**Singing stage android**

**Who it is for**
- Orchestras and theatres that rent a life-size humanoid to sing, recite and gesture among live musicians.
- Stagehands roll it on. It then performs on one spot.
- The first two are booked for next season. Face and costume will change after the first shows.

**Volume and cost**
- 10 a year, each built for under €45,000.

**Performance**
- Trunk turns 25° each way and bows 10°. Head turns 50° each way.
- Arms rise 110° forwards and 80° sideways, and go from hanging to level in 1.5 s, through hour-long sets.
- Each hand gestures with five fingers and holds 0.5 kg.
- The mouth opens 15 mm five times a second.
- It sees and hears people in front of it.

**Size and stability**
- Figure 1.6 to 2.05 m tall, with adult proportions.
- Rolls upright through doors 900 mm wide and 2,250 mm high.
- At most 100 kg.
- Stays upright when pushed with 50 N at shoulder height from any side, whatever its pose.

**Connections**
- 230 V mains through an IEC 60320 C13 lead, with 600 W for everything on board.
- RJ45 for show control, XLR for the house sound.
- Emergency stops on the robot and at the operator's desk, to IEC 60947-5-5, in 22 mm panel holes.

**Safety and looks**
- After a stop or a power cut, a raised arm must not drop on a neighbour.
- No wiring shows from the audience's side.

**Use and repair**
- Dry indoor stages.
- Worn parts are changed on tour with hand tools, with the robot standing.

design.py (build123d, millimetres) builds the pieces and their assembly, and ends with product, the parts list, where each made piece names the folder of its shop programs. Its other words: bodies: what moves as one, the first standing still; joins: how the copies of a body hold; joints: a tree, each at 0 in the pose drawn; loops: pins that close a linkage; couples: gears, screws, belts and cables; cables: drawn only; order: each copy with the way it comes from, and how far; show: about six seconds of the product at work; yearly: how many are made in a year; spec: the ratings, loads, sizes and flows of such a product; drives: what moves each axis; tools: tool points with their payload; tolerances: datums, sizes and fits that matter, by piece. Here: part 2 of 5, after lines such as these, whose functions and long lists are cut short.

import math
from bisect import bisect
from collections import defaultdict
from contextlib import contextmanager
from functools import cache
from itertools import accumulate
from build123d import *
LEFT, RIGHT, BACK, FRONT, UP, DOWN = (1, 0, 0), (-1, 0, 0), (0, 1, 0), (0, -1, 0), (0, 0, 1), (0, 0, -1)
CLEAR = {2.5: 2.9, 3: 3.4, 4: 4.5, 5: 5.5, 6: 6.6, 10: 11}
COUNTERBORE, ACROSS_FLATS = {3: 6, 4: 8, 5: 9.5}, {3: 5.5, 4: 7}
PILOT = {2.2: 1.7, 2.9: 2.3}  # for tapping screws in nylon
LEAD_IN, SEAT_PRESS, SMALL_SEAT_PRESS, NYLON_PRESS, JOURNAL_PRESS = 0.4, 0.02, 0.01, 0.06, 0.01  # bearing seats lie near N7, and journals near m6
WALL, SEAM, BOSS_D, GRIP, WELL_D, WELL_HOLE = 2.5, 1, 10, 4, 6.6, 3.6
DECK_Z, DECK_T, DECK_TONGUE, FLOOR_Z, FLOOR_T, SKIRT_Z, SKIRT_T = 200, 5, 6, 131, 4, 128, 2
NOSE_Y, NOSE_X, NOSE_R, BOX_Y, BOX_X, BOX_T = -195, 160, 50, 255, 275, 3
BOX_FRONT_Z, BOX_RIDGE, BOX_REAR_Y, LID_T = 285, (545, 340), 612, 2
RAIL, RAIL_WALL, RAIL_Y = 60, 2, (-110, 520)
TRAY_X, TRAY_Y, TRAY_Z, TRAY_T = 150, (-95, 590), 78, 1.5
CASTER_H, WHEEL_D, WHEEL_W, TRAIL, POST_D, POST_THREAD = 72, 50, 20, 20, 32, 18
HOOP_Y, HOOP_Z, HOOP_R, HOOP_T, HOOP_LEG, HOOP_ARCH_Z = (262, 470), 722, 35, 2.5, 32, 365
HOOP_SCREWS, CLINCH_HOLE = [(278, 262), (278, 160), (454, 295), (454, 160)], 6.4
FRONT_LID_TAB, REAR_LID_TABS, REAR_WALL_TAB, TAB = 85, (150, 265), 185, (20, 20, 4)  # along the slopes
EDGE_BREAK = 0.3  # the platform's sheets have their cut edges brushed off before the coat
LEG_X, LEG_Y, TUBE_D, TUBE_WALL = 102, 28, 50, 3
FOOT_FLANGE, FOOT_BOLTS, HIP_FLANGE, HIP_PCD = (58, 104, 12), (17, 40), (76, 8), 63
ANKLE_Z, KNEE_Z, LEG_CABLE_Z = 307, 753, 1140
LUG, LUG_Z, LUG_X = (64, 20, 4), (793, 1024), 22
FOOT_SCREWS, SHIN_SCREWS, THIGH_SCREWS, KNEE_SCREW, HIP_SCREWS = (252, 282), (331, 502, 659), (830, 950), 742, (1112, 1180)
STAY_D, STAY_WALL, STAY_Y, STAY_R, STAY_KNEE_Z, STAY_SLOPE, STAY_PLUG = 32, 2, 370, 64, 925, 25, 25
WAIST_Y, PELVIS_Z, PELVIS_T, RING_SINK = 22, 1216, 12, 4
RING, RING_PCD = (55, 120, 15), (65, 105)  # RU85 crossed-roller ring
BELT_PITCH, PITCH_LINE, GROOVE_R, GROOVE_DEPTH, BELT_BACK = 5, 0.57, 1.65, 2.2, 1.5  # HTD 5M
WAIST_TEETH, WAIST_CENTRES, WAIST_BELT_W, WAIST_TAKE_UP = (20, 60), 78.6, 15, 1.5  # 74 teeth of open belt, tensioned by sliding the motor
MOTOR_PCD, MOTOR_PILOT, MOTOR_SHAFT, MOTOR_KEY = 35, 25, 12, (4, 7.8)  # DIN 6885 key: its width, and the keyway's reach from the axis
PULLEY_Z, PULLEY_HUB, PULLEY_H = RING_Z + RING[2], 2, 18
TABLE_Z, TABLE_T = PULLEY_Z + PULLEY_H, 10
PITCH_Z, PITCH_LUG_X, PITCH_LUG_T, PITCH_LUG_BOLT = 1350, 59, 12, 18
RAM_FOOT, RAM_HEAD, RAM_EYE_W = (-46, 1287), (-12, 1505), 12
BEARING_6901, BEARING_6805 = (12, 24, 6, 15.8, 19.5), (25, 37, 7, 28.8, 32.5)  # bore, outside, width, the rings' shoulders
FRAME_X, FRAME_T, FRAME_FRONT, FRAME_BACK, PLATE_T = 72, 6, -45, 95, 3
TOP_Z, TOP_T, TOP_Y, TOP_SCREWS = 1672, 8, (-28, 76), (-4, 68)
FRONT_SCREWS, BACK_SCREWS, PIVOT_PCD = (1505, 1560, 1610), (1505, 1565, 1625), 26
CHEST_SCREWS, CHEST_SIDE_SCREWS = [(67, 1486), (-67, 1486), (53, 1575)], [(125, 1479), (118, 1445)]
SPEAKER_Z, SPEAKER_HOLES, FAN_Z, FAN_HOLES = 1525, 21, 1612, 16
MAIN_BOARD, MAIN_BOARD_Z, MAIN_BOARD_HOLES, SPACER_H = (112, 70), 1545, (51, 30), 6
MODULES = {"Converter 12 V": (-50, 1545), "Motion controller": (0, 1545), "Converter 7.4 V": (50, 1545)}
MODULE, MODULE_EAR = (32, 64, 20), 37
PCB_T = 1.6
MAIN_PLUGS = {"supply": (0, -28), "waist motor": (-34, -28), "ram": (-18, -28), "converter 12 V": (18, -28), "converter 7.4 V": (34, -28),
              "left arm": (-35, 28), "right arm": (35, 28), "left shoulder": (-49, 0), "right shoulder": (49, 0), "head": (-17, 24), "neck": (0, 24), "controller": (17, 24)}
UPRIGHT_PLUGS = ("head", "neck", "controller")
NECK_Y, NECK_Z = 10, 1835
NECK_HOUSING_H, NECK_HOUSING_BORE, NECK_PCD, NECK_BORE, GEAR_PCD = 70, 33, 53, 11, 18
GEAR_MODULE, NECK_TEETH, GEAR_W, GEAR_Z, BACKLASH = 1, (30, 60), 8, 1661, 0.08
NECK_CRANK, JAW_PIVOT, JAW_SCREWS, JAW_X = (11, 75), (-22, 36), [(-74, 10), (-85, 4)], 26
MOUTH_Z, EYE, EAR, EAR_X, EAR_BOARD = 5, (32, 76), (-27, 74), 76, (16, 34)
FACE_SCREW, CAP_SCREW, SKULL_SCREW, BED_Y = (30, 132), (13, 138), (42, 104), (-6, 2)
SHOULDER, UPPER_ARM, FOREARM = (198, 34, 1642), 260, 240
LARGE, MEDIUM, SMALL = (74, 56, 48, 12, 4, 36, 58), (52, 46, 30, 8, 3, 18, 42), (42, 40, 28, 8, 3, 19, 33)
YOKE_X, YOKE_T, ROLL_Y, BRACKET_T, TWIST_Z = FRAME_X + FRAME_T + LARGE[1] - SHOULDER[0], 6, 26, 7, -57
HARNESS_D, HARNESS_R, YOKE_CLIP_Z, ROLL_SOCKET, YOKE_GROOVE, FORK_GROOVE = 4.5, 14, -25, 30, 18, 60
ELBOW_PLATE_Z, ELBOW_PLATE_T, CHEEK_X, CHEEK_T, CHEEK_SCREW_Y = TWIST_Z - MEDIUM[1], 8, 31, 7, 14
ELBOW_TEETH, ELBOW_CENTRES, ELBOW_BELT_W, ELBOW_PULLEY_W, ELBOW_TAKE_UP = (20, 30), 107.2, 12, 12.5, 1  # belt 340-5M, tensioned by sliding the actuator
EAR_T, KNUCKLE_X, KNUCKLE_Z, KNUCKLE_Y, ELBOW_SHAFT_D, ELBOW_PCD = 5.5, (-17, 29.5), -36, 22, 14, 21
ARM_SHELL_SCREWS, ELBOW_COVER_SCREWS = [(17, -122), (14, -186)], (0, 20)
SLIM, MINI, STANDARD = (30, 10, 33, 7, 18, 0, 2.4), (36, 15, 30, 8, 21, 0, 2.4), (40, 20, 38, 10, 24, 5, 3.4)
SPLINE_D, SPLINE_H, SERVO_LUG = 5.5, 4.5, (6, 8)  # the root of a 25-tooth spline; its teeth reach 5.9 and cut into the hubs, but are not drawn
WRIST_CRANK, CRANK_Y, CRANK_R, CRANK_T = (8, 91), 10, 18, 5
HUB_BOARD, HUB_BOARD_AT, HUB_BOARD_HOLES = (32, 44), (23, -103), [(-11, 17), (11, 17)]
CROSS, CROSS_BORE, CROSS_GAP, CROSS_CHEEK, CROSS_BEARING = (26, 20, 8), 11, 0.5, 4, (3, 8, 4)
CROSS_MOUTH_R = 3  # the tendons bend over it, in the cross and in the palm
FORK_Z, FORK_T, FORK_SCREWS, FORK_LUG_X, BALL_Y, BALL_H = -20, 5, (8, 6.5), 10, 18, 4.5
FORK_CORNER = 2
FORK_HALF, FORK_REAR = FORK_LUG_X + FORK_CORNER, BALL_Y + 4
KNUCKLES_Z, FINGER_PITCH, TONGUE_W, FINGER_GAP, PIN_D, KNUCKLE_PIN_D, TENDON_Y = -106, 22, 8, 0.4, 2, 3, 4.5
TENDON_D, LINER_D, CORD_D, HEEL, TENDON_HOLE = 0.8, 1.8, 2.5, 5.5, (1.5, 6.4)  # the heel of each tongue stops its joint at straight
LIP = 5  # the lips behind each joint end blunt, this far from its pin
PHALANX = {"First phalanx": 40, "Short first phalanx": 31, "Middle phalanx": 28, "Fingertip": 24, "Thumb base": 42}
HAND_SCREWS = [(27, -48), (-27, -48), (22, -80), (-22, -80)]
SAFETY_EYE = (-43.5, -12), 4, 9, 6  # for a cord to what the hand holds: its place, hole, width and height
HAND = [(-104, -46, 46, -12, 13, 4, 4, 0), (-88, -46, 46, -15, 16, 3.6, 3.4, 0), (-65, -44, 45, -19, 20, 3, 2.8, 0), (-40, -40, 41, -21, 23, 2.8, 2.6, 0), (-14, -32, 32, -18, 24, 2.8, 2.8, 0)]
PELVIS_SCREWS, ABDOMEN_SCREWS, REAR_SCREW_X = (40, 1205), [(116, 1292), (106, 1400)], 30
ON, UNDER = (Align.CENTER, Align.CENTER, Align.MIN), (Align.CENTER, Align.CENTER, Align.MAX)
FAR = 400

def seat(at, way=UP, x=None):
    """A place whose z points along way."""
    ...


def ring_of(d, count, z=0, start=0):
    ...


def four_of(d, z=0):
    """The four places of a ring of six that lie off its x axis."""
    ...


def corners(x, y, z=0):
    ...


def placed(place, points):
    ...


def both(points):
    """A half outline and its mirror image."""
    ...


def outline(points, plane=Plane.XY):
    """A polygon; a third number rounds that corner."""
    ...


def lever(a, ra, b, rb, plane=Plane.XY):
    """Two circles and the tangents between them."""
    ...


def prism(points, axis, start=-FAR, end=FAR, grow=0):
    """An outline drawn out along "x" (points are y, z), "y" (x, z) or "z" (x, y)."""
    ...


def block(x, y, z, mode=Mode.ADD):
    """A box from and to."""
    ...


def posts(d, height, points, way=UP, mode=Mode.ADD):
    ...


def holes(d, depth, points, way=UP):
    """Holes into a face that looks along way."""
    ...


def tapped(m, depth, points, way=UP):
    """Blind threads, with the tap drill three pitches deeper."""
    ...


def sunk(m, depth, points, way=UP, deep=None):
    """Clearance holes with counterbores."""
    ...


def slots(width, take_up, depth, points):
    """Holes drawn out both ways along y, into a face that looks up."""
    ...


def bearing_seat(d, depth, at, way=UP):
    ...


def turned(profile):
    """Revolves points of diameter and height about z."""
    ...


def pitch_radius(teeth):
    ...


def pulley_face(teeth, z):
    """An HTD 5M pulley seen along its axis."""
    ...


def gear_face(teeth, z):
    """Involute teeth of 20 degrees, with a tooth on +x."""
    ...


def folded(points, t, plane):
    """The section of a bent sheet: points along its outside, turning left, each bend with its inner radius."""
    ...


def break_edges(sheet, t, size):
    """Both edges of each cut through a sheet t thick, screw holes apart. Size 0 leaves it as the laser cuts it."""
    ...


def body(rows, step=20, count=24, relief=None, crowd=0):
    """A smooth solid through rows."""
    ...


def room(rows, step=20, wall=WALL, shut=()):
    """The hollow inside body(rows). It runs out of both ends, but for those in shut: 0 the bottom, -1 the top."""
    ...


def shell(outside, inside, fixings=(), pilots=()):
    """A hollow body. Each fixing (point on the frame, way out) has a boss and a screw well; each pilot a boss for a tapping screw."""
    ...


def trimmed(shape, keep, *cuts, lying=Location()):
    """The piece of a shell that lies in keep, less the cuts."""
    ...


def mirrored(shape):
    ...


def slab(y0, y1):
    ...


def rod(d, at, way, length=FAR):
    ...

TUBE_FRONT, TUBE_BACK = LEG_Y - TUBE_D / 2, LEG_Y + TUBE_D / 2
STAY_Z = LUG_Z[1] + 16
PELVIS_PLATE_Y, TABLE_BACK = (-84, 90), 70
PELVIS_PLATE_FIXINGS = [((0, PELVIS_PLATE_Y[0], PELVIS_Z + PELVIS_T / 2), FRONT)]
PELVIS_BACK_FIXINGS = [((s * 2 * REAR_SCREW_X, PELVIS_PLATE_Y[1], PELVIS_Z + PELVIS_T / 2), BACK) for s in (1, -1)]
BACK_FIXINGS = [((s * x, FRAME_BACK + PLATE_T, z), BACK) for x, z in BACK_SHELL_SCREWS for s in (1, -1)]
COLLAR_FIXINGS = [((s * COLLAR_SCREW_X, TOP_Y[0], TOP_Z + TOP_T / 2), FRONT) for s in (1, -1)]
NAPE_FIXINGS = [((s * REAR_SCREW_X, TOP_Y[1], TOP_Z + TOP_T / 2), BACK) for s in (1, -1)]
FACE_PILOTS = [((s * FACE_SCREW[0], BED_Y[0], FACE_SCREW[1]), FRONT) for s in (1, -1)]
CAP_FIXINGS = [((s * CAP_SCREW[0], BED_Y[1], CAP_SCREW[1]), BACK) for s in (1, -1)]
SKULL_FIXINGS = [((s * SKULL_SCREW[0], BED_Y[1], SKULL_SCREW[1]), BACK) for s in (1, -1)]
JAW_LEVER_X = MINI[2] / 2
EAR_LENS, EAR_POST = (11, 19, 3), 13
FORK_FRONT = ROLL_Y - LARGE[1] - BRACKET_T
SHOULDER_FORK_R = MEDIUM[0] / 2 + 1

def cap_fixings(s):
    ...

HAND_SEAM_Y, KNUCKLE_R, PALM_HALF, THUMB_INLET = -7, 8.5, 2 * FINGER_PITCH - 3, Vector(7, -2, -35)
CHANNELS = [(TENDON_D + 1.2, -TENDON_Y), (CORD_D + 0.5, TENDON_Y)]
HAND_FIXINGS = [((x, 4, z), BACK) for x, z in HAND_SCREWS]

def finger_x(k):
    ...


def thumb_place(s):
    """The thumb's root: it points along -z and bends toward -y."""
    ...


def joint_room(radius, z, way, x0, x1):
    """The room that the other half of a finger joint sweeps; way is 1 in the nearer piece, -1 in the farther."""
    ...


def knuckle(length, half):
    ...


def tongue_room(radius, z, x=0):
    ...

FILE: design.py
@cache
def make_left_palm():
    thumb = thumb_place(1)
    with BuildPart() as palm:
        add(trimmed(shell(body(HAND, 14), room(HAND, 14)), slab(-FAR, HAND_SEAM_Y)))
        block((-16, 16), (-17.5, 13), (FORK_Z - 11, FORK_Z))
        block((-13, 13), (-15, 0), (FORK_Z, 0), Mode.SUBTRACT)
        add(Pos(0, 0, KNUCKLES_Z) * knuckle(18, PALM_HALF))
        block((6 - PALM_HALF, PALM_HALF - 6), (-14, 0), (KNUCKLES_Z + 12, KNUCKLES_Z + 18))
        for (x, y, z), way in HAND_FIXINGS:
            posts(8, 19.5 if z > -60 else 17.5, [(x, y, z)], FRONT)
        (eye_x, eye_y), eye_hole, eye_w, eye_h = SAFETY_EYE
        root_x, root_z = HAND_SCREWS[1]  # the eye is rooted in this screw's boss
        extrude(lever((root_x, eye_y), eye_w / 2, (eye_x, eye_y), eye_w / 2, Plane.XY.offset(root_z - eye_h / 2)), eye_h, dir=UP)
        holes(eye_hole, eye_h, [(eye_x, eye_y, root_z + eye_h / 2)])
        add(thumb * knuckle(24, 9).cut(tongue_room(KNUCKLE_R, 0)))
        add([tongue_room(KNUCKLE_R, KNUCKLES_Z, finger_x(k)) for k in range(4)], mode=Mode.SUBTRACT)
        block((-60, 60), (-20, -KNUCKLE_R), (KNUCKLES_Z - 5, KNUCKLES_Z + KNUCKLE_R), Mode.SUBTRACT)
        add([thumb * rod(PIN_D, (-10, 0, 0), LEFT, 20), rod(KNUCKLE_PIN_D, (-60, 0, KNUCKLES_Z), LEFT, 120)], mode=Mode.SUBTRACT)
        add([thumb * rod(d, (0, y, 0), UP, 16) for d, y in CHANNELS], mode=Mode.SUBTRACT)
        add(rod(6, THUMB_INLET, toward := (thumb * Pos(0, -3, 15)).position - THUMB_INLET, toward.length), mode=Mode.SUBTRACT)
        for d, y in CHANNELS:
            holes(d, 20, [(finger_x(k), y, KNUCKLES_Z + 20) for k in range(4)])
        holes(CROSS_BORE, 12, [(0, 0, FORK_Z)])
        fillet(palm.edges().filter_by(GeomType.CIRCLE).filter_by(lambda e: abs(e.radius - CROSS_BORE / 2) < 1e-3).sort_by(Axis.Z)[0], CROSS_MOUTH_R)
        holes(PILOT[2.9], 11, corners(*FORK_SCREWS, FORK_Z))
        holes(PILOT[2.9], 11, [at for at, way in HAND_FIXINGS], BACK)
    return palm.part


@cache
def make_right_palm():
    return mirrored(make_left_palm())


@cache
def make_left_hand_back():
    knuckle_room = prism(both([(PALM_HALF + 0.4, -20), (PALM_HALF + 0.4, KNUCKLE_R + 0.4)]), "z", KNUCKLES_Z, KNUCKLES_Z + 19)
    fork_room = prism(both([(FORK_HALF + FINGER_GAP, -30), (FORK_HALF + FINGER_GAP, FORK_REAR + FINGER_GAP, FORK_CORNER + FINGER_GAP)]), "z", FORK_Z - 1, 0)
    return trimmed(shell(body(HAND, 14), room(HAND, 14), HAND_FIXINGS), slab(HAND_SEAM_Y + SEAM / 2, FAR), knuckle_room, fork_room, [tongue_room(KNUCKLE_R, KNUCKLES_Z, finger_x(k)) for k in range(4)])


@cache
def make_right_hand_back():
    return mirrored(make_left_hand_back())


def phalanx(length, near, far, wide, pin, belly=0):
    """A finger segment along -z: a tongue of radius near at the origin, and a fork of radius far, or else a tip, at its length."""
    with BuildPart() as segment:
        ends = [(near, wide, near), (-length / 2, wide + belly, near + belly / 2), (-length - far, wide - 1, far)] if far else [(near, wide, near), (-length / 2, wide - 0.5, near - 0.3), (-length, wide - 3, near - 1.5)]
        for z, width, radius in ends:
            with BuildSketch(Plane.XY.offset(z)):
                RectangleRounded(width, 2 * radius, 0.72 * radius)
        loft()
        if far:
            add(prism([(-20, -length + 12), (-far, -length + 6), (-far, -length - far, far - 0.1), (far, -length - far, far - 0.1), (far, -length + 6), (20, -length + 12), (20, -100), (-20, -100)], "x"), mode=Mode.SUBTRACT)
            add([tongue_room(far, -length), rod(PIN_D, (-20, 0, -length), LEFT, 40)], mode=Mode.SUBTRACT)
        else:
            fillet(segment.faces().sort_by(Axis.Z)[0].edges(), 3.8)
            holes(5, 2 * near, [(0, near, -length + 9)], BACK)  # for the knots
        add(prism([(-20, -12), (-near, -6), (-near, near, near - 0.1), (near, near, near - 0.1), (near, -6), (20, -12), (20, 30), (-20, 30)], "x"), mode=Mode.SUBTRACT)
        add([joint_room(near, 0, -1, *sorted((s * TONGUE_W / 2, s * 20))) for s in (1, -1)], mode=Mode.SUBTRACT)
        for s in (1, -1):
            block((s * TONGUE_W / 2, s * 20), (0, 20), (-LIP, 0), Mode.SUBTRACT)
        block((-TONGUE_W / 2, TONGUE_W / 2), (0, near - 0.3), (0, HEEL))
        add(prism(both([(12, -near), (12, 12)]), "x", -1.6, 1.6).cut(rod(2 * TENDON_Y - CORD_D, (-2, 0, 0), LEFT, 4)), mode=Mode.SUBTRACT)  # the groove for tendon and cord
        holes(pin + 0.3, 40, [(20, 0, 0)], LEFT)
        for d, y in CHANNELS:
            holes(d, length - (0 if far else 9), [(0, y, 0)])
    return segment.part


@cache
def make_first_phalanx():
    return phalanx(PHALANX["First phalanx"], KNUCKLE_R, 8, 19, KNUCKLE_PIN_D)


@cache
def make_short_first_phalanx():
    return phalanx(PHALANX["Short first phalanx"], KNUCKLE_R, 8, 19, KNUCKLE_PIN_D)


@cache
def make_thumb_base():
    return phalanx(PHALANX["Thumb base"], KNUCKLE_R, 8, 19, PIN_D, 5)


@cache
def make_middle_phalanx():
    return phalanx(PHALANX["Middle phalanx"], 8, 7.5, 18, PIN_D)


@cache
def make_fingertip():
    return phalanx(PHALANX["Fingertip"], 7.5, 0, 17, PIN_D)


# ---------------------------------------------------------------- platform

DECK_EDGE = [(-BOX_X, BOX_Y), (-NOSE_X, NOSE_Y, NOSE_R), (NOSE_X, NOSE_Y, NOSE_R), (BOX_X, BOX_Y)]
SKIRT_LINE = [(-BOX_X + 0.25, BOX_Y - 1), *((x, y, r - SKIRT_T) for x, y, r in DECK_EDGE[1:3]), (BOX_X - 0.25, BOX_Y - 1)]
LID_LINE = [(BOX_REAR_Y - 3, FLOOR_Z + FLOOR_T + 2), (*BOX_RIDGE, LID_T), (BOX_Y - LID_T, BOX_FRONT_Z, LID_T), (BOX_Y - LID_T, DECK_Z)]
# The lids meet at the stays, so that both come off with the robot standing.
LID_SLOPE = (BOX_RIDGE[1] - BOX_FRONT_Z) / (BOX_RIDGE[0] - LID_LINE[2][0])
LID_EDGES = [(y, BOX_RIDGE[1] - LID_SLOPE * (BOX_RIDGE[0] - y)) for y in (STAY_Y + SEAM / 2, STAY_Y - SEAM / 2)]
REAR_LID_LINE, FRONT_LID_LINE = [*LID_LINE[:2], LID_EDGES[0]], [LID_EDGES[1], *LID_LINE[2:]]
TRAY_LINE = [(-TRAY_X, FLOOR_Z), (-TRAY_X, TRAY_Z, 2), (TRAY_X, TRAY_Z, 2), (TRAY_X, FLOOR_Z)]
BOX_INSIDE, RAIL_Z = BOX_X - BOX_T, FLOOR_Z + FLOOR_T
HOOP_LINE = [(BOX_INSIDE, RAIL_Z + 5), (BOX_INSIDE, HOOP_Z, HOOP_R), (-BOX_INSIDE, HOOP_Z, HOOP_R), (-BOX_INSIDE, RAIL_Z + 5)]
FOOT_BOLT_PLACES = [(x, LEG_Y + y) for x, y, z in corners(*FOOT_BOLTS)]
KEY_HOLES = [(s * LEG_X + x, y) for s in (1, -1) for x, y in (*FOOT_BOLT_PLACES, (0, STAY_Y))]  # a key reaches the legs' screws from below
KEY_HOLE_D, CABLE_HOLE_D = 18, 30
# Boxed units on the floor: middle, size; each has two ears along y
UNITS = {"Power supply": ((0, 410), (124, 225, 41)), "Show computer": ((191, 410), (112, 117, 51)), "Safety relay": ((-170, 400), (23, 100, 110)), "Contactor": ((-225, 400), (45, 78, 86)),
         "Logic fuse": ((-146, 400), (18, 70, 80))}
UNIT_EAR = 7
# The lid's top from its front edge, and its rear wall from the ridge
LID_TOP = Plane((0, *LID_LINE[2][:2]), x_dir=LEFT, z_dir=(0, LID_LINE[2][1] - BOX_RIDGE[1], BOX_RIDGE[0] - LID_LINE[2][0]))
LID_REAR = Plane((0, *BOX_RIDGE), x_dir=LEFT, z_dir=(0, BOX_RIDGE[1] - LID_LINE[0][1], LID_LINE[0][0] - BOX_RIDGE[0]))
PANEL = {"Stop button": (200, 45), "Network socket": (230, 140), "Audio socket": (180, 140), "Desk stop socket": (130, 140)}
INLET_AT, INLET_SCREW, LID_EARTH, TAB_X = (-200, 130), 20, (-150, 170), BOX_INSIDE - TAB[0] / 2 - 2
TAB_PLACES = {lid: [place.location * Pos(s * TAB_X, y) * Rot(0, 0, 90 - 90 * s) for place, y in tabs for s in (1, -1)]
              for lid, tabs in (("Front lid", [(LID_TOP, FRONT_LID_TAB)]), ("Rear lid", [*((LID_TOP, y) for y in REAR_LID_TABS), (LID_REAR, REAR_WALL_TAB)]))}


def unit_ears(size):
    return [(0, s * (size[1] / 2 + UNIT_EAR)) for s in (1, -1)]


@cache
def make_deck(edge=EDGE_BREAK):
    with BuildPart() as deck:
        extrude(outline(DECK_EDGE), DECK_T, dir=UP)
        block((-BOX_INSIDE, BOX_INSIDE), (BOX_Y, BOX_Y + DECK_TONGUE), (0, DECK_T))  # spaces the box's sides for welding
        holes(CLEAR[10], DECK_T, [(s * LEG_X + x, y, DECK_T) for s in (1, -1) for x, y in FOOT_BOLT_PLACES])
        holes(RAIL_CABLE_D, DECK_T, [(s * LEG_X, LEG_Y, DECK_T) for s in (1, -1)])
        break_edges(deck, DECK_T, edge)
    return deck.part


@cache
def make_skirt(edge=EDGE_BREAK):
    with BuildPart() as skirt:
        extrude(folded(SKIRT_LINE, SKIRT_T, Plane.XY), DECK_Z - DECK_T - SKIRT_Z, dir=UP)
        break_edges(skirt, SKIRT_T, edge)
    return skirt.part


@cache
def make_floor(edge=EDGE_BREAK):
    with BuildPart() as floor:
        extrude(outline(both([(NOSE_X - 0.8 * SKIRT_T, NOSE_Y + SKIRT_T, NOSE_R - SKIRT_T), (BOX_INSIDE, BOX_Y - 2), (BOX_INSIDE, BOX_REAR_Y)])), FLOOR_T, dir=UP)
        holes(KEY_HOLE_D, FLOOR_T, [(*p, FLOOR_T) for p in KEY_HOLES])
        holes(4, FLOOR_T, [(x + u, y + v, FLOOR_T) for (x, y), size in UNITS.values() for u, v in unit_ears(size)] + [(*EARTH_STUD, FLOOR_T)])
        with BuildSketch():
            with Locations((0, 150)), GridLocations(18, 0, 7, 1):
                SlotOverall(160, 8, rotation=90)  # air comes in here and leaves by the rear wall
        extrude(amount=FLOOR_T, mode=Mode.SUBTRACT)
        break_edges(floor, FLOOR_T, edge)
    return floor.part


EARTH_STUD = (-205, 490)
RAIL_CABLE_Y, RAIL_CABLE_D = 300, 24


@cache
def make_rail():
    with BuildPart() as rail:
        with BuildSketch(Plane.XZ.offset(-RAIL_Y[0])):
            with Locations((0, RAIL / 2)):
                RectangleRounded(RAIL, RAIL, 2 * RAIL_WALL)
                RectangleRounded(RAIL - 2 * RAIL_WALL, RAIL - 2 * RAIL_WALL, RAIL_WALL, mode=Mode.SUBTRACT)
        extrude(amount=RAIL_Y[0] - RAIL_Y[1])
        bolts = [*FOOT_BOLT_PLACES, (0, STAY_Y)]
        holes(CLEAR[10], RAIL_WALL, [(*p, RAIL) for p in bolts])
        holes(KEY_HOLE_D, RAIL_WALL + 1, [(*p, 0) for p in bolts], DOWN)
        holes(RAIL_CABLE_D, RAIL_WALL, [(0, y, RAIL) for y in (LEG_Y, RAIL_CABLE_Y)])
    return rail.part


@cache
def make_box_side(edge=EDGE_BREAK):
    with BuildPart() as side:
        extrude(outline([(BOX_Y, SKIRT_Z), (BOX_REAR_Y + 3, SKIRT_Z, 3), (BOX_RIDGE[0] + 2, BOX_RIDGE[1] + 3, 5), (BOX_Y, BOX_FRONT_Z + 3, 3)]), BOX_T, dir=UP)
        holes(CLEAR[5], BOX_T, [(*p, BOX_T) for p in HOOP_SCREWS])
        break_edges(side, BOX_T, edge)
    return side.part


@cache
def make_lid_tab():
    with BuildPart() as tab:
        block((-TAB[0] / 2, TAB[0] / 2 + 2), (-TAB[1] / 2, TAB[1] / 2), (-TAB[2], 0))
        holes(4, TAB[2], [(0, 0, 0)])
    return tab.part


def lid(name, line):
    """It passes between the hoop's legs."""
    with BuildPart() as sheet:
        extrude(folded(line, LID_T, Plane.YZ), BOX_INSIDE - HOOP_T - 0.5, both=True)
        with BuildSketch(LID_TOP):
            with Locations(*((s * LEG_X, (STAY_Y - LID_TOP.origin.Y) / LID_TOP.y_dir.Y) for s in (1, -1))):
                Circle(STAY_D / 2 + 2)
        extrude(amount=-LID_T, mode=Mode.SUBTRACT)
        with Locations(*TAB_PLACES[name]):
            Cylinder(CLEAR[4] / 2, LID_T, align=UNDER, mode=Mode.SUBTRACT)
    return sheet.part


@cache
def make_front_lid(edge=EDGE_BREAK):
    with BuildPart() as panel:
        add(lid("Front lid", FRONT_LID_LINE))
        break_edges(panel, LID_T, edge)
    return panel.part


@cache
def make_rear_lid(edge=EDGE_BREAK):
    with BuildPart() as panel:
        add(lid("Rear lid", REAR_LID_LINE))
        with BuildSketch(LID_REAR):
            with Locations(*PANEL.values()):
                Circle(11.2)
            with Locations(LID_EARTH):
                Circle(CLEAR[4] / 2)
            with Locations(INLET_AT):
                RectangleRounded(28, 48, 2)
                with GridLocations(2 * INLET_SCREW, 0, 2, 1):
                    Circle(CLEAR[3] / 2)
            with Locations((0, 110)), GridLocations(16, 0, 9, 1):
                SlotOverall(110, 5, rotation=90)
        extrude(amount=-LID_T, mode=Mode.SUBTRACT)
        break_edges(panel, LID_T, edge)
    return panel.part


@cache
def make_tray(edge=EDGE_BREAK):
    with BuildPart() as tray:
        extrude(folded(TRAY_LINE, TRAY_T, Plane.XZ.offset(-TRAY_Y[0])), TRAY_Y[1] - TRAY_Y[0], dir=BACK)
        holes(KEY_HOLE_D, TRAY_T, [(*p, TRAY_Z) for p in KEY_HOLES], DOWN)
        break_edges(tray, TRAY_T, edge)
    return tray.part


@cache
def make_hoop(edge=EDGE_BREAK):
    front, rear = HOOP_Y
    with BuildPart() as hoop:
        extrude(folded(HOOP_LINE, HOOP_T, Plane.XZ.offset(-front)), rear - front, dir=BACK)
        add(prism([(front + HOOP_LEG, 0), (rear - HOOP_LEG, 0), (rear - HOOP_LEG, HOOP_ARCH_Z, 25), (front + HOOP_LEG, HOOP_ARCH_Z, 25)], "x"), mode=Mode.SUBTRACT)
        holes(CLINCH_HOLE, 2 * BOX_X, [(BOX_X, *p) for p in HOOP_SCREWS], LEFT)
        holes(STAY_D + 4, HOOP_T, [(s * LEG_X, STAY_Y, HOOP_Z) for s in (1, -1)])
        break_edges(hoop, HOOP_T, edge)
    return hoop.part


@cache
def make_caster_post():
    with BuildPart() as post:
        Cylinder(POST_D / 2, FLOOR_Z - CASTER_H, align=ON)
        tapped(10, POST_THREAD, [(0, 0, 0)], DOWN)
    return post.part


# ---------------------------------------------------------------- leg frames; but for the stays

TUBE_Z = (DECK_Z + FOOT_FLANGE[2], PELVIS_Z - HIP_FLANGE[1])
TUBE_TAPS = {FRONT: (*FOOT_SCREWS, *SHIN_SCREWS, KNEE_SCREW, *HIP_SCREWS), BACK: (*FOOT_SCREWS, *SHIN_SCREWS[::2], *THIGH_SCREWS)}
STAY_PAD, LEG_CABLE_D, LEG_CABLES = 46, 16, {1: 6, -1: 8}  # data up the left leg, power up the right
STAY_PATH = [(STAY_Y, RAIL_Z + RAIL), (STAY_Y, STAY_KNEE_Z), (STAY_Y - (STAY_Z - STAY_KNEE_Z) / math.tan(math.radians(STAY_SLOPE)), STAY_Z), (TUBE_BACK + LUG[2], STAY_Z)]


@cache
def make_leg_tube():
    with BuildPart() as tube:
        turned([(TUBE_D - 2 * TUBE_WALL, TUBE_Z[0]), (TUBE_D, TUBE_Z[0]), (TUBE_D, TUBE_Z[1]), (TUBE_D - 2 * TUBE_WALL, TUBE_Z[1])])
        for way, heights in TUBE_TAPS.items():
            holes(3, 2 * TUBE_WALL, [(0, way[1] * TUBE_D / 2, z) for z in heights], way)
        holes(LEG_CABLE_D, TUBE_D, [(TUBE_D / 2, 0, LEG_CABLE_Z)], LEFT)
    return tube.part


@cache
def make_foot_flange():
    with BuildPart() as flange:
        with BuildSketch():
            RectangleRounded(*FOOT_FLANGE[:2], 12)
            Circle(CABLE_HOLE_D / 2, mode=Mode.SUBTRACT)
        extrude(amount=FOOT_FLANGE[2])
        holes(10, FOOT_FLANGE[2], corners(*FOOT_BOLTS, FOOT_FLANGE[2]))
    return flange.part


@cache
def make_hip_flange():
    with BuildPart() as flange:
        Cylinder(HIP_FLANGE[0] / 2, HIP_FLANGE[1], align=ON)
        holes(CABLE_HOLE_D, HIP_FLANGE[1], [(0, 0, HIP_FLANGE[1])])
        holes(6, HIP_FLANGE[1], ring_of(HIP_PCD, 4, HIP_FLANGE[1], 45))
    return flange.part


@cache
def make_shell_lug():
    with BuildPart() as lug:
        with BuildSketch():
            RectangleRounded(*LUG[:2], 4)
        extrude(amount=LUG[2])
        holes(3, LUG[2], [(s * LUG_X, 0, LUG[2]) for s in (1, -1)])
    return lug.part


@cache
def make_stay_pad():
    with BuildPart() as pad:
        with BuildSketch():
            RectangleRounded(STAY_PAD, STAY_PAD, 8)
        extrude(amount=LUG[2])
    return pad.part


@cache
def make_stay():
    with BuildPart() as stay:
        with BuildLine() as path:
            FilletPolyline(*((0, *p) for p in STAY_PATH), radius=STAY_R)
        with BuildSketch(Plane((0, *STAY_PATH[0]))):
            Circle(STAY_D / 2)
            Circle(STAY_D / 2 - STAY_WALL, mode=Mode.SUBTRACT)
        sweep(path=path.wire())
    return stay.part


@cache
def make_stay_plug():
    with BuildPart() as plug:
        Cylinder(STAY_D / 2 - STAY_WALL - 0.1, STAY_PLUG, align=ON)
        holes(10, STAY_PLUG, [(0, 0, STAY_PLUG)])
    return plug.part


# ---------------------------------------------------------------- waist

MOTOR_Y = WAIST_Y - WAIST_CENTRES
MOTOR_BOLTS = [(x, MOTOR_Y + y) for x, y, z in ring_of(MOTOR_PCD, 4, 0, 45)]
PINION_HUB, PINION_HUB_D, PULLEY_PILOT, WAIST_BORE = 9, 24, 2, 44
PINION_Z = PULLEY_Z - PINION_HUB
LUG_BOLTS = [(s * (PITCH_LUG_X + PITCH_LUG_T / 2), WAIST_Y + j * PITCH_LUG_BOLT) for s in (1, -1) for j in (1, -1)]
STOP_R, STOP_SLEEVE, BUFFER, BUFFER_ANGLE = 66.5, (6.4, 12, 16), (12, 13), 43.5  # a screw's head meets the buffer 4 degrees past the range
BUFFER_STUD = (8, 10)
BUFFERS = [(s * STOP_R * math.cos(math.radians(BUFFER_ANGLE)), WAIST_Y + STOP_R * math.sin(math.radians(BUFFER_ANGLE))) for s in (1, -1)]
CLEVIS, CLEVIS_BOLT, CLEVIS_FLOOR, RAM_PIN_D, RAM_ROD_D, RAM_BAR_THREAD = (32, 24), 11, 7, 8, 12, 12
BELT_CLAMP, BELT_CLAMP_SCREW = (32, 6), 12
RAM_COLLAR, CLIP_Y, CLIP_REACH = (12, 22, 12), -21, 10  # DIN 705 collar; the cable clips' screws under the pitch axis


@cache
def make_pelvis_plate():
    front, rear = PELVIS_PLATE_Y
    top = lambda x, y: Pos(x, y, PELVIS_T)
    with BuildPart() as plate:
        extrude(outline(both([(32, front, 20), (LEG_X + 39, -8, 30), (LEG_X + 39, 54, 30), (72, rear, 12)])), PELVIS_T, dir=UP)
        holes(RING[1], RING_SINK, [(0, WAIST_Y, PELVIS_T)])
        holes(90, PELVIS_T, [(0, WAIST_Y, PELVIS_T)])
        holes(5, PELVIS_T, placed(top(0, WAIST_Y), ring_of(RING_PCD[1], 8, 0, 22.5)))
        holes(BUFFER_STUD[0], PELVIS_T, [(*p, PELVIS_T) for p in BUFFERS])
        slots(MOTOR_PILOT + 0.4, WAIST_TAKE_UP, PELVIS_T, [(0, MOTOR_Y, PELVIS_T)])
        slots(CLEAR[4], WAIST_TAKE_UP, PELVIS_T, [(*p, PELVIS_T) for p in MOTOR_BOLTS])
        for s in (1, -1):
            holes(CLEAR[6], PELVIS_T, placed(top(s * LEG_X, LEG_Y), ring_of(HIP_PCD, 4, 0, 45)))
            holes(40, PELVIS_T, [(s * LEG_X, LEG_Y, PELVIS_T)])
        for (x, y, z), way in PELVIS_PLATE_FIXINGS + PELVIS_BACK_FIXINGS:
            tapped(3, 7, [(x, y, z - PELVIS_Z)], way)
    return plate.part


@cache
def make_waist_pulley():
    with BuildPart() as pulley:
        turned([(WAIST_BORE, -PULLEY_PILOT), (RING[0] - 0.04, -PULLEY_PILOT), (RING[0] - 0.04, 0), (80, 0), (80, PULLEY_HUB), (WAIST_BORE, PULLEY_HUB)])
        extrude(pulley_face(WAIST_TEETH[1], PULLEY_HUB), PULLEY_H - PULLEY_HUB)
        holes(WAIST_BORE, PULLEY_H, [(0, 0, PULLEY_H)])
        holes(CLEAR[5], PULLEY_H, ring_of(RING_PCD[0], 8, PULLEY_H, 22.5))
    return pulley.part


@cache
def make_waist_pinion():
    width, reach = MOTOR_KEY
    with BuildPart() as pinion:
        turned([(0, 0), (PINION_HUB_D, 0), (PINION_HUB_D, PINION_HUB), (35, PINION_HUB), (35, PINION_HUB + PULLEY_HUB), (0, PINION_HUB + PULLEY_HUB)])
        extrude(pulley_face(WAIST_TEETH[0], PINION_HUB + PULLEY_HUB), WAIST_BELT_W + 0.5)
        holes(MOTOR_SHAFT, 30, [(0, 0, 30)])
        block((0, reach), (-width / 2, width / 2), (0, 30), Mode.SUBTRACT)
        holes(4, PINION_HUB_D / 2, [(0, -PINION_HUB_D / 2, PINION_HUB / 2)], FRONT)
    return pinion.part


def belt(teeth, centres, width):
    small, large = (pitch_radius(n) - PITCH_LINE for n in teeth)
    with BuildPart() as band:
        extrude(lever((0, 0), large + BELT_BACK, (centres, 0), small + BELT_BACK), width, dir=UP)
        extrude(lever((0, 0), large, (centres, 0), small), width, dir=UP, mode=Mode.SUBTRACT)
    return band.part


@cache
def make_waist_belt():
    return belt(WAIST_TEETH, WAIST_CENTRES, WAIST_BELT_W)


@cache
def make_belt_clamp():
    """Keeps three teeth of each end in the pulley's grooves. The wrap beside it carries the pull."""
    (width, thick), low, face = BELT_CLAMP, PULLEY_Z + PULLEY_HUB - TABLE_Z, TABLE_BACK - WAIST_Y
    with BuildPart() as clamp:
        block((-width / 2, width / 2), (face - 3, face + thick), (low, TABLE_T))
        fillet(clamp.edges().filter_by(Axis.Z).group_by(Axis.Y)[-1], 1)
        holes(2 * (pitch_radius(WAIST_TEETH[1]) - PITCH_LINE + BELT_BACK), TABLE_T - low, [(0, 0, TABLE_T)])
        block((-width / 2, width / 2), (0, face), (-0.3, TABLE_T), Mode.SUBTRACT)
        holes(CLEAR[3], thick, [(s * BELT_CLAMP_SCREW, face + thick, TABLE_T / 2) for s in (1, -1)], BACK)
    return clamp.part


@cache
def make_turntable():
    edge = PITCH_LUG_X + PITCH_LUG_T + 2
    with BuildPart() as table:
        extrude(outline(both([(20, RAM_FOOT[0] - 16, 10), (edge, -8, 10), (edge, 52, 10), (42, TABLE_BACK, 10)])), TABLE_T, dir=UP)
        holes(WAIST_BORE, TABLE_T, [(0, WAIST_Y, TABLE_T)])
        holes(6, TABLE_T, [(s * STOP_R, WAIST_Y, TABLE_T) for s in (1, -1)])
        holes(CLEAR[5], TABLE_T, placed(Pos(0, WAIST_Y, TABLE_T), ring_of(RING_PCD[0], 8, 0, 22.5)))
        sunk(5, TABLE_T, [(*p, 0) for p in LUG_BOLTS] + [(s * CLEVIS_BOLT, RAM_FOOT[0], 0) for s in (1, -1)], DOWN)
        tapped(3, 7, [(s * x, TABLE_BACK, TABLE_T / 2) for x in (REAR_SCREW_X, BELT_CLAMP_SCREW) for s in (1, -1)], BACK)
    return table.part


LUG_H = PITCH_Z - TABLE_Z - TABLE_T


@cache
def make_pitch_lug():
    """About its bearing, with the outer face on top."""
    with BuildPart() as lug:
        extrude(outline([(-27, -LUG_H), (27, -LUG_H), (19, 19, 18), (-19, 19, 18)]), PITCH_LUG_T, dir=DOWN)
        bearing_seat(*BEARING_6901[1:3], (0, 0, 0))
        holes(20, PITCH_LUG_T, [(0, 0, 0), (0, -40, 0)])
        holes(3, PITCH_LUG_T, [(0, CLIP_Y, 0)])
        tapped(5, 13, [(s * PITCH_LUG_BOLT, -LUG_H, -PITCH_LUG_T / 2) for s in (1, -1)], FRONT)
    return lug.part


@cache
def make_ram_clevis():
    eye = RAM_FOOT[1] - TABLE_Z - TABLE_T
    with BuildPart() as clevis:
        block((-CLEVIS[0] / 2, CLEVIS[0] / 2), (-CLEVIS[1] / 2, CLEVIS[1] / 2), (0, eye + 10))
        block((-RAM_EYE_W / 2 - 0.2, RAM_EYE_W / 2 + 0.2), (-20, 20), (CLEVIS_FLOOR, 40), Mode.SUBTRACT)
        holes(RAM_PIN_D, CLEVIS[0], [(CLEVIS[0] / 2, 0, eye)], LEFT)
        holes(4, CLEVIS[1] / 2, [(CLEVIS_BOLT, -CLEVIS[1] / 2, eye)], FRONT)
        tapped(5, 13, [(s * CLEVIS_BOLT, 0, 0) for s in (1, -1)], DOWN)
    return clevis.part


PIVOT_PILOT, PIVOT_FLANGE = 15, (34, 4)


@cache
def make_pivot_pin():
    """Its flange lies on z = 0."""
    shoulder, bore = PITCH_LUG_X + PITCH_LUG_T - FRAME_X - FRAME_T, BEARING_6901[0] + JOURNAL_PRESS
    tip = shoulder - BEARING_6901[2]
    with BuildPart() as pin:
        turned([(0, tip), (bore - 1, tip), (bore, tip + 0.5), (bore, shoulder), (PIVOT_PILOT - 0.03, shoulder), (PIVOT_PILOT - 0.03, 0), (PIVOT_FLANGE[0], 0), PIVOT_FLANGE, (0, PIVOT_FLANGE[1])])
        holes(CLEAR[4], PIVOT_FLANGE[1], ring_of(PIVOT_PCD, 3, PIVOT_FLANGE[1], 90))
    return pin.part


@cache
def make_ram_bar():
    with BuildPart() as bar:
        Cylinder(RAM_ROD_D / 2, 2 * FRAME_X)
        for s in (1, -1):
            tapped(5, RAM_BAR_THREAD, [(0, 0, s * FRAME_X)], (0, 0, s))
    return bar.part


# ---------------------------------------------------------------- torso frame

FRAME_MID = FRAME_X + FRAME_T / 2
PINION_X = -GEAR_MODULE * sum(NECK_TEETH) / 2
YAW_SERVO = seat((PINION_X, NECK_Y, TOP_Z + TOP_T - SERVO_LUG[0]), DOWN, BACK)


def servo_lugs(size, z=-SERVO_LUG[0]):
    length, width, height, spline, along, across, hole = size
    return [(length / 2 - spline + i * along, j * across, z) for i in (1, -1) for j in ((1, -1) if across else (0,))]


@cache
def make_side_plate():
    """Its x is the robot's y, and its y the height."""
    y = WAIST_Y
    with BuildPart() as plate:
        extrude(outline([(y - 22, PITCH_Z - 22, 21), (y + 22, PITCH_Z - 22, 20), (52, 1432, 40), (FRAME_BACK, 1488, 10), (FRAME_BACK, 1638, 10), (TOP_Y[1] + 2, TOP_Z + TOP_T, 4),
                         (-12, TOP_Z + TOP_T, 4), (FRAME_FRONT, 1625, 10), (FRAME_FRONT, 1494, 10), (-14, 1440, 60)]), FRAME_T, dir=UP)
        for window in ([(6, 1492, 10), (78, 1492, 10), (78, 1588, 10), (6, 1588, 10)], [(10, 1388, 10), (34, 1388, 10), (44, 1474, 10), (-4, 1474, 10)]):
            extrude(outline(window), FRAME_T, dir=UP, mode=Mode.SUBTRACT)
        holes(PIVOT_PILOT, FRAME_T, [(y, PITCH_Z, FRAME_T)])
        holes(4, FRAME_T, placed(Pos(y, PITCH_Z, FRAME_T), ring_of(PIVOT_PCD, 3, 0, 90)))
        holes(CLEAR[5], FRAME_T, [(*RAM_HEAD, FRAME_T)])
        holes(36, FRAME_T, [(*SHOULDER[1:], FRAME_T)])
        holes(CLEAR[4], FRAME_T, placed(Pos(*SHOULDER[1:], FRAME_T), ring_of(LARGE[6], 6)) + [(v, TOP_Z + TOP_T / 2, FRAME_T) for v in TOP_SCREWS])
        tapped(3, 8, [(FRAME_FRONT, z, FRAME_T / 2) for z in FRONT_SCREWS], RIGHT)
        tapped(3, 8, [(FRAME_BACK, z, FRAME_T / 2) for z in BACK_SCREWS], LEFT)
    return plate.part


@cache
def make_top_plate():
    mid = TOP_T / 2
    with BuildPart() as plate:
        extrude(outline(both([(FRAME_X, TOP_Y[0], 4), (FRAME_X, TOP_Y[1], 2)])), TOP_T, dir=UP)
        holes(34, TOP_T, [(0, NECK_Y, TOP_T)])
        holes(12, TOP_T, [(PINION_X, NECK_Y + 51, TOP_T)])
        holes(3, TOP_T, placed(Pos(0, NECK_Y, TOP_T), ring_of(NECK_PCD, 4, 0, 45)) + [(p.X, p.Y, TOP_T) for p in placed(YAW_SERVO, servo_lugs(STANDARD))])
        with BuildSketch():
            with Locations((PINION_X, NECK_Y + STANDARD[0] / 2 - STANDARD[3])):
                RectangleRounded(STANDARD[1] + 3, STANDARD[0] + 1.6, 2.2)
        extrude(amount=TOP_T, mode=Mode.SUBTRACT)
        for s in (1, -1):
            tapped(4, 8, [(s * FRAME_X, y, mid) for y in TOP_SCREWS], (s, 0, 0))
        for (x, y, z), way in COLLAR_FIXINGS + NAPE_FIXINGS:
            tapped(3, 7, [(x, y, mid)], way)
    return plate.part


@cache
def make_front_plate():
    """Its y is the height."""
    with BuildPart() as plate:
        extrude(outline(both([(FRAME_MID + 4, 1477, 6), (FRAME_MID + 4, 1618, 6)])), PLATE_T, dir=UP)
        extrude(outline(both([(38, 1566, 8), (38, 1604, 8)])), PLATE_T, dir=UP, mode=Mode.SUBTRACT)
        holes(CLEAR[3], PLATE_T, [(s * FRAME_MID, z, PLATE_T) for s in (1, -1) for z in FRONT_SCREWS])
        holes(3, PLATE_T, [(*p, PLATE_T) for p in CHEST_SCREWS] + placed(Pos(0, SPEAKER_Z, PLATE_T), corners(SPEAKER_HOLES, SPEAKER_HOLES)))
    return plate.part

BACK_WINDOW = (42, 1610)


@cache
def make_back_plate():
    """Its y is the height."""
    with BuildPart() as plate:
        extrude(outline(both([(FRAME_MID + 4, 1490, 6), (FRAME_MID + 4, 1640, 6)])), PLATE_T, dir=UP)
        with BuildSketch():
            with Locations(*((s * BACK_WINDOW[0], BACK_WINDOW[1]) for s in (1, -1))):
                RectangleRounded(34, 36, 6)
        extrude(amount=PLATE_T, mode=Mode.SUBTRACT)
        holes(37, PLATE_T, [(0, FAN_Z, PLATE_T)])
        holes(CLEAR[3], PLATE_T, [(s * FRAME_MID, z, PLATE_T) for s in (1, -1) for z in BACK_SCREWS])
        holes(3, PLATE_T, [(x, z, PLATE_T) for (x, y, z), way in BACK_FIXINGS] + placed(Pos(0, FAN_Z, PLATE_T), corners(FAN_HOLES, FAN_HOLES))
              + placed(Pos(0, MAIN_BOARD_Z, PLATE_T), corners(*MAIN_BOARD_HOLES)) + [(x, z + s * MODULE_EAR, PLATE_T) for x, z in MODULES.values() for s in (1, -1)])
    return plate.part


def bare_board(size, screw_holes, d, pegs=()):
    with BuildPart() as board:
        with BuildSketch():
            Rectangle(*size)
        extrude(amount=PCB_T)
        holes(d, PCB_T, [(*p[:2], PCB_T) for p in screw_holes])
        if pegs:
            holes(3, PCB_T, [(*p, PCB_T) for p in pegs])
    return board.part


@cache
def make_distribution_board():
    """The plugs at its edges snap in by their pegs, as Molex Micro-Fit 3.0 has them."""
    inside = lambda v, size: math.copysign(size / 2 - 4.6, v)
    pegs = [(x + u, inside(y, MAIN_BOARD[1])) if y else (inside(x, MAIN_BOARD[0]), y) for name, (x, y) in MAIN_PLUGS.items() if name not in ("supply", *UPRIGHT_PLUGS)
            for u in ((-2.35, 2.35) if name in ("left arm", "right arm", "converter 7.4 V") else (0,))]
    return bare_board(MAIN_BOARD, corners(*MAIN_BOARD_HOLES), 3.2, pegs)


@cache
def make_servo_hub_board():
    return bare_board(HUB_BOARD, HUB_BOARD_HOLES, 2.7)


@cache
def make_ear_light_board():
    return bare_board(EAR_BOARD, [(0, s * EAR_POST) for s in (1, -1)], 2.7)


# ---------------------------------------------------------------- neck

NECK_BASE_Z = TOP_Z + TOP_T
NECK_SHOULDER_Z, NECK_SHAFT_END, NECK_SHOULDER_D = NECK_BASE_Z + NECK_HOUSING_H, GEAR_Z + GEAR_W + 1, 28.5
SPLINE_BORE = (5.45, SPLINE_H - 1)


@cache
def make_neck_housing():
    with BuildPart() as housing:
        turned([(NECK_HOUSING_BORE, 0), (62, 0), (62, 6), (44, 6), (44, NECK_HOUSING_H), (NECK_HOUSING_BORE, NECK_HOUSING_H)])
        bearing_seat(*BEARING_6805[1:3], (0, 0, 0), DOWN)
        bearing_seat(*BEARING_6805[1:3], (0, 0, NECK_HOUSING_H))
        holes(CLEAR[3], 6, ring_of(NECK_PCD, 4, 6, 45))
    return housing.part


@cache
def make_neck_shaft():
    """Its shoulder lies on z = 0."""
    low, high, d = NECK_SHAFT_END - NECK_SHOULDER_Z, NECK_Z + FORK_Z - NECK_SHOULDER_Z, BEARING_6805[0] + JOURNAL_PRESS
    with BuildPart() as shaft:
        turned([(NECK_BORE, low), (d - 1, low), (d, low + 0.5), (d, 0), (NECK_SHOULDER_D, 0), (NECK_SHOULDER_D, high), (NECK_BORE, high)])
        tapped(3, 8, corners(*FORK_SCREWS, high))
        tapped(3, 8, ring_of(GEAR_PCD, 4, low, 45), DOWN)
    return shaft.part


@cache
def make_neck_gear():
    top = NECK_BASE_Z - GEAR_Z
    with BuildPart() as gear:
        extrude(gear_face(NECK_TEETH[1], 0), GEAR_W, dir=UP)
        Cylinder(NECK_SHOULDER_D / 2, top, align=ON)
        holes(BEARING_6805[0] + 0.05, NECK_BASE_Z - NECK_SHAFT_END, [(0, 0, top)])
        holes(NECK_BORE, top, [(0, 0, top)])
        holes(CLEAR[3], top - 6, ring_of(GEAR_PCD, 4, 0, 45), DOWN)
    return gear.part


PINION_H = TOP_Z + TOP_T - SERVO_LUG[0] - 1 - GEAR_Z


@cache
def make_neck_pinion():
    with BuildPart() as pinion:
        extrude(gear_face(NECK_TEETH[0], 0), GEAR_W, dir=UP)
        Cylinder(7, PINION_H, align=ON)
        holes(*SPLINE_BORE, [(0, 0, PINION_H)])
        sunk(3, PINION_H, [(0, 0, 0)], DOWN, PINION_H - CRANK_T)
    return pinion.part


CHEEK_IN = CROSS[0] / 2 + CROSS_GAP
CHEEK_ROOT = CHEEK_IN + 2 * CROSS_CHEEK
FORK_IN = CROSS[1] / 2 + CROSS_GAP


@cache
def make_cross():
    """Its round mouth looks to the forearm in a wrist, and downward in the neck."""
    x, y, z = CROSS
    with BuildPart() as cross:
        with BuildSketch():
            RectangleRounded(x, y, 4)
            Circle(CROSS_BORE / 2, mode=Mode.SUBTRACT)
        extrude(amount=z / 2, both=True)
        fillet(cross.faces().sort_by(Axis.Z)[-1].inner_wires()[0].edges(), CROSS_MOUTH_R)
        holes(3, x, [(x / 2, 0, 0)], LEFT)
        holes(3, y, [(0, y / 2, 0)], BACK)
    return cross.part


@cache
def make_cross_fork():
    """Carries the cross on its y axis, and the two balls on its thick cheek."""
    top, rear = 6, FORK_REAR
    with BuildPart() as fork:
        add(prism(both([(FORK_HALF, -FORK_IN - CROSS_CHEEK), (FORK_HALF, rear, FORK_CORNER)]), "z", FORK_Z, FORK_Z + FORK_T))
        block((-top - 1, top + 1), (-FORK_IN - CROSS_CHEEK, -FORK_IN), (FORK_Z, top))
        block((-FORK_LUG_X, FORK_LUG_X), (FORK_IN, rear), (FORK_Z, top))
        holes(CROSS_BEARING[1] - SMALL_SEAT_PRESS, 50, [(0, 25, 0)], BACK)
        holes(10, rear - FORK_IN - CROSS_CHEEK, [(0, rear, 0)], BACK)
        holes(2.5, 2 * FORK_LUG_X, [(FORK_LUG_X, BALL_Y, 0)], LEFT)
        holes(CROSS_BORE, FORK_T, [(0, 0, FORK_Z)], DOWN)
        holes(CLEAR[3], FORK_T, corners(*FORK_SCREWS, FORK_Z), DOWN)
    return fork.part


@cache
def make_crank():
    with BuildPart() as crank:
        extrude(lever((0, 0), 5.5, (CRANK_R, 0), 3.5), CRANK_T, dir=UP)
        holes(*SPLINE_BORE, [(0, 0, 0)], DOWN)
        holes(CLEAR[3], CRANK_T, [(0, 0, CRANK_T)])
        holes(2.5, CRANK_T, [(CRANK_R, 0, CRANK_T)])
    return crank.part


@cache
def make_jaw_lever():
    """Its x is the head's y, and its y the height, from the jaw's pivot."""
    screws = [(y - JAW_PIVOT[0], z - JAW_PIVOT[1]) for y, z in JAW_SCREWS]
    with BuildPart() as arm:
        extrude(lever((0, 0), 6, screws[1], 4.5), CRANK_T, dir=UP)
        holes(*SPLINE_BORE, [(0, 0, 0)], DOWN)
        holes(CLEAR[3], CRANK_T, [(*p, CRANK_T) for p in ((0, 0), *screws)])
    return arm.part


ROD_BALL_Y, ROD_BALL_X, LINK_REACH = CRANK_Y + 1 + CRANK_T + BALL_H, FORK_LUG_X + BALL_H, 7


def rod_length(crank):
    """From ball to ball, with the crank level."""
    return round(math.dist((crank[0] + CRANK_R, ROD_BALL_Y, crank[1]), (ROD_BALL_X, BALL_Y, 0)))


def cross_cheeks(z, top):
    """The two printed cheeks that carry a cross at height z on its x axis. Their backs give way to the push rods' eyes."""
    r, front, back, outside = 6, -8, 3.5, CHEEK_IN + CROSS_CHEEK
    for s in (1, -1):
        add(prism([(front, top), (front, z + 12), (-r, z), (-r, z - r, r - 0.1), (r, z - r, r - 0.1), (r, z + 3), (back, z + 9), (back, top)], "x", *sorted((s * CHEEK_IN, s * outside))))
        add(prism([(s * outside, z + r), (s * CHEEK_ROOT, z + 16), (s * CHEEK_ROOT, top), (s * outside, top)], "y", -r, back))
        block((s * 9, s * CHEEK_IN), (front, back), (z + 18, top))
    holes(CROSS_BEARING[1] - NYLON_PRESS, 50, [(25, 0, z)], LEFT)


def servo_window(size, place):
    length, width, height, spline = size[:4]
    return place * Solid.make_box(length + 0.6, width + 0.6, 30, Plane((-spline - 0.3, -width / 2 - 0.3, -30 - SERVO_LUG[1] + 1)))


NECK_SERVOS = [seat((s * NECK_CRANK[0], CRANK_Y, NECK_CRANK[1]), BACK, UP) for s in (1, -1)]
JAW_SERVO = seat((JAW_LEVER_X - 1, *JAW_PIVOT), LEFT, FRONT)


@cache
def make_skull_frame():
    wing, jaw_x = SKULL_SCREW[0] + 6, JAW_LEVER_X - 1 - SERVO_LUG[1]
    with BuildPart() as frame:
        add(prism(both([(CHEEK_ROOT, 22), (CHEEK_ROOT, 34), (30, 54), (30, 90), (wing, 98), (wing, 112), (36, 144)]), "y", *BED_Y))
        cross_cheeks(0, 34)
        posts(8, 12, [at for at, way in CAP_FIXINGS + SKULL_FIXINGS], FRONT)
        block((jaw_x - 6, jaw_x), (-61, 0), (JAW_PIVOT[1] - 13, JAW_PIVOT[1] + 13))
        add([*(servo_window(STANDARD, at) for at in NECK_SERVOS), servo_window(MINI, JAW_SERVO)], mode=Mode.SUBTRACT)
        block((-2, 2), (-10, 10), (NECK_CRANK[1] - STANDARD[3] - 0.3, NECK_CRANK[1] + STANDARD[0] - STANDARD[3] + 0.3), Mode.SUBTRACT)
        holes(PILOT[2.9], 8, [p for at in NECK_SERVOS for p in placed(at, servo_lugs(STANDARD, -SERVO_LUG[1]))], BACK)
        holes(PILOT[2.9], 12, [at for at, way in CAP_FIXINGS + SKULL_FIXINGS], BACK)
        holes(PILOT[2.2], 6, placed(JAW_SERVO, servo_lugs(MINI, -SERVO_LUG[1])), LEFT)
        holes(CLEAR[3], 8, [at for at, way in FACE_PILOTS], FRONT)
    return frame.part


# ---------------------------------------------------------------- arms; but for the elbow's cheeks

def about_roll(s, angle, radius, y=0, aside=0):
    """A point at an angle inward from straight down, and so far aside towards the outside."""
    sin, cos = math.sin(math.radians(angle)), math.cos(math.radians(angle))
    return s * (aside * cos - radius * sin), y, -radius * cos - aside * sin


# The left arm's harness takes one groove of each pair, and the right arm's the other.
YOKE_GROOVES = [[about_roll(1, angle, r, ROLL_Y + BRACKET_T) for r in (16, 36)] for angle in (YOKE_GROOVE, 180 - YOKE_GROOVE)]
FORK_GROOVES = [[about_roll(s, FORK_GROOVE, r, FORK_FRONT) for r in (8, 33)] for s in (1, -1)]


def grooves(runs, way):
    """The harness is pressed into these, flush with a face that looks along way."""
    for a, b in runs:
        with BuildSketch(Plane((Vector(a) + b) / 2, x_dir=Vector(b) - a, z_dir=way)) as groove:
            SlotCenterToCenter(math.dist(a, b), HARNESS_D)
        extrude(groove.sketch, -HARNESS_D, mode=Mode.SUBTRACT)


@cache
def make_shoulder_yoke():
    """From the pitch drive's flange to the back of the roll drive."""
    rear, half, r, ear = ROLL_Y + BRACKET_T, 18, LARGE[2] / 2 + 1, 5 - YOKE_CLIP_Z
    with BuildPart() as yoke:
        add(prism([(-r, -ear, 18), (8, -ear, 20), (ROLL_Y - 3, -half, 6), (ROLL_Y, -half), (ROLL_Y, half), (ROLL_Y - 3, half, 6), (8, ear, 20), (-r, ear, 18)], "x", YOKE_X, YOKE_X + YOKE_T))
        with BuildSketch(Plane.XZ.offset(-ROLL_Y)) as arm:
            Circle(35)
            Rectangle(-YOKE_X, 2 * half, align=(Align.MAX, Align.CENTER))
            fillet(arm.vertices().filter_by(lambda v: -35 < v.X < -20 and abs(v.Y) > 1), 8)
        extrude(amount=-BRACKET_T)
        holes(24, YOKE_T, [(YOKE_X, 0, 0)], RIGHT)
        holes(CLEAR[4], YOKE_T, placed(seat((YOKE_X, 0, 0), RIGHT, BACK), ring_of(LARGE[5], 6)), RIGHT)
        holes(3, YOKE_T, [(YOKE_X, -CLIP_REACH, s * YOKE_CLIP_Z) for s in (1, -1)], RIGHT)
        holes(36, BRACKET_T, [(0, rear, 0)], BACK)
        sunk(4, BRACKET_T, placed(seat((0, rear, 0), BACK, UP), ring_of(LARGE[6], 6)), BACK)
        grooves(YOKE_GROOVES, BACK)
    return yoke.part


@cache
def make_shoulder_fork():
    """From the roll drive's flange to the back of the twist drive."""
    r = SHOULDER_FORK_R
    with BuildPart() as fork:
        add(prism([(-r, TWIST_Z), (r, TWIST_Z), (r, r, r - 0.5), (-r, r, r - 0.5)], "y", FORK_FRONT, FORK_FRONT + BRACKET_T))
        add(prism([(-r, FORK_FRONT), (r, FORK_FRONT), (r, r, r - 0.5), (-r, r, r - 0.5)], "z", TWIST_Z, TWIST_Z + BRACKET_T))
        holes(20, BRACKET_T, [(0, FORK_FRONT, 0)], FRONT)
        sunk(4, BRACKET_T, placed(seat((0, FORK_FRONT, 0), FRONT, LEFT), ring_of(LARGE[5], 6)), FRONT)
        grooves(FORK_GROOVES, FRONT)
        holes(26, BRACKET_T, [(0, 0, TWIST_Z)], DOWN)
        holes(CLEAR[3], BRACKET_T, ring_of(MEDIUM[6], 6, TWIST_Z, 30), DOWN)
        holes(3, BRACKET_T, [cap_fixings(1)[0][0]], FRONT)
        for s in (1, -1):
            tapped(3, 7, [cap_fixings(s)[1][0]], (s, 0, 0))
    return fork.part


@cache
def make_elbow_plate():
    with BuildPart() as plate:
        with BuildSketch():
            RectangleRounded(2 * CHEEK_X, 44, 2)
        extrude(amount=-ELBOW_PLATE_T)
        holes(MEDIUM[3] + 1, ELBOW_PLATE_T, [(0, 0, 0)])
        sunk(3, ELBOW_PLATE_T, ring_of(MEDIUM[5], 6, -ELBOW_PLATE_T), DOWN, 4)
        for s in (1, -1):
            tapped(4, 9, [(s * CHEEK_X, j * CHEEK_SCREW_Y, -ELBOW_PLATE_T / 2) for j in (1, -1)], (s, 0, 0))
    return plate.part


ELBOW_DRIVE_SCREWS, ELBOW_DRIVE_SINK = [(x, ELBOW_CENTRES + y, 0) for x, y, z in four_of(MEDIUM[6])], 3.2


@cache
def make_elbow_cheek():
    """About the elbow, with y up the arm and the outer face on top."""
    top = ELBOW_PLATE_Z + UPPER_ARM
    with BuildPart() as cheek:
        extrude(outline(both([(16, -17, 15), (21, 30, 30), (24, 70, 60), (24, top + 2, 4)])), CHEEK_T, dir=DOWN)
        extrude(outline(both([(7, 22, 4), (8, 64, 4)])), CHEEK_T, dir=DOWN, mode=Mode.SUBTRACT)
        bearing_seat(*BEARING_6901[1:3], (0, 0, -CHEEK_T), DOWN)
        holes(20, CHEEK_T, [(0, 0, 0), (0, ELBOW_CENTRES, 0)])
        slots(CLEAR[3], ELBOW_TAKE_UP, CHEEK_T, ELBOW_DRIVE_SCREWS)
        slots(COUNTERBORE[3], ELBOW_TAKE_UP, ELBOW_DRIVE_SINK, ELBOW_DRIVE_SCREWS)
        sunk(4, CHEEK_T, [(s * CHEEK_SCREW_Y, top - ELBOW_PLATE_T / 2, 0) for s in (1, -1)])
        holes(3, CHEEK_T, [(s * y, z + UPPER_ARM, 0) for y, z in ARM_SHELL_SCREWS for s in (1, -1)])
    return cheek.part


ELBOW_DRIVE_X, ELBOW_DRIVE_Z = CHEEK_X - MEDIUM[1], ELBOW_CENTRES - UPPER_ARM
PINION_FLANGE = ELBOW_DRIVE_X - KNUCKLE_X[0]


@cache
def make_elbow_pinion():
    top = PINION_FLANGE + ELBOW_PULLEY_W
    with BuildPart() as pinion:
        Cylinder(17.5, PINION_FLANGE, align=ON)
        extrude(pulley_face(ELBOW_TEETH[0], PINION_FLANGE), ELBOW_PULLEY_W)
        holes(MEDIUM[3], top, [(0, 0, top)])
        sunk(3, top, ring_of(MEDIUM[5], 6, top), deep=top - 10)
    return pinion.part
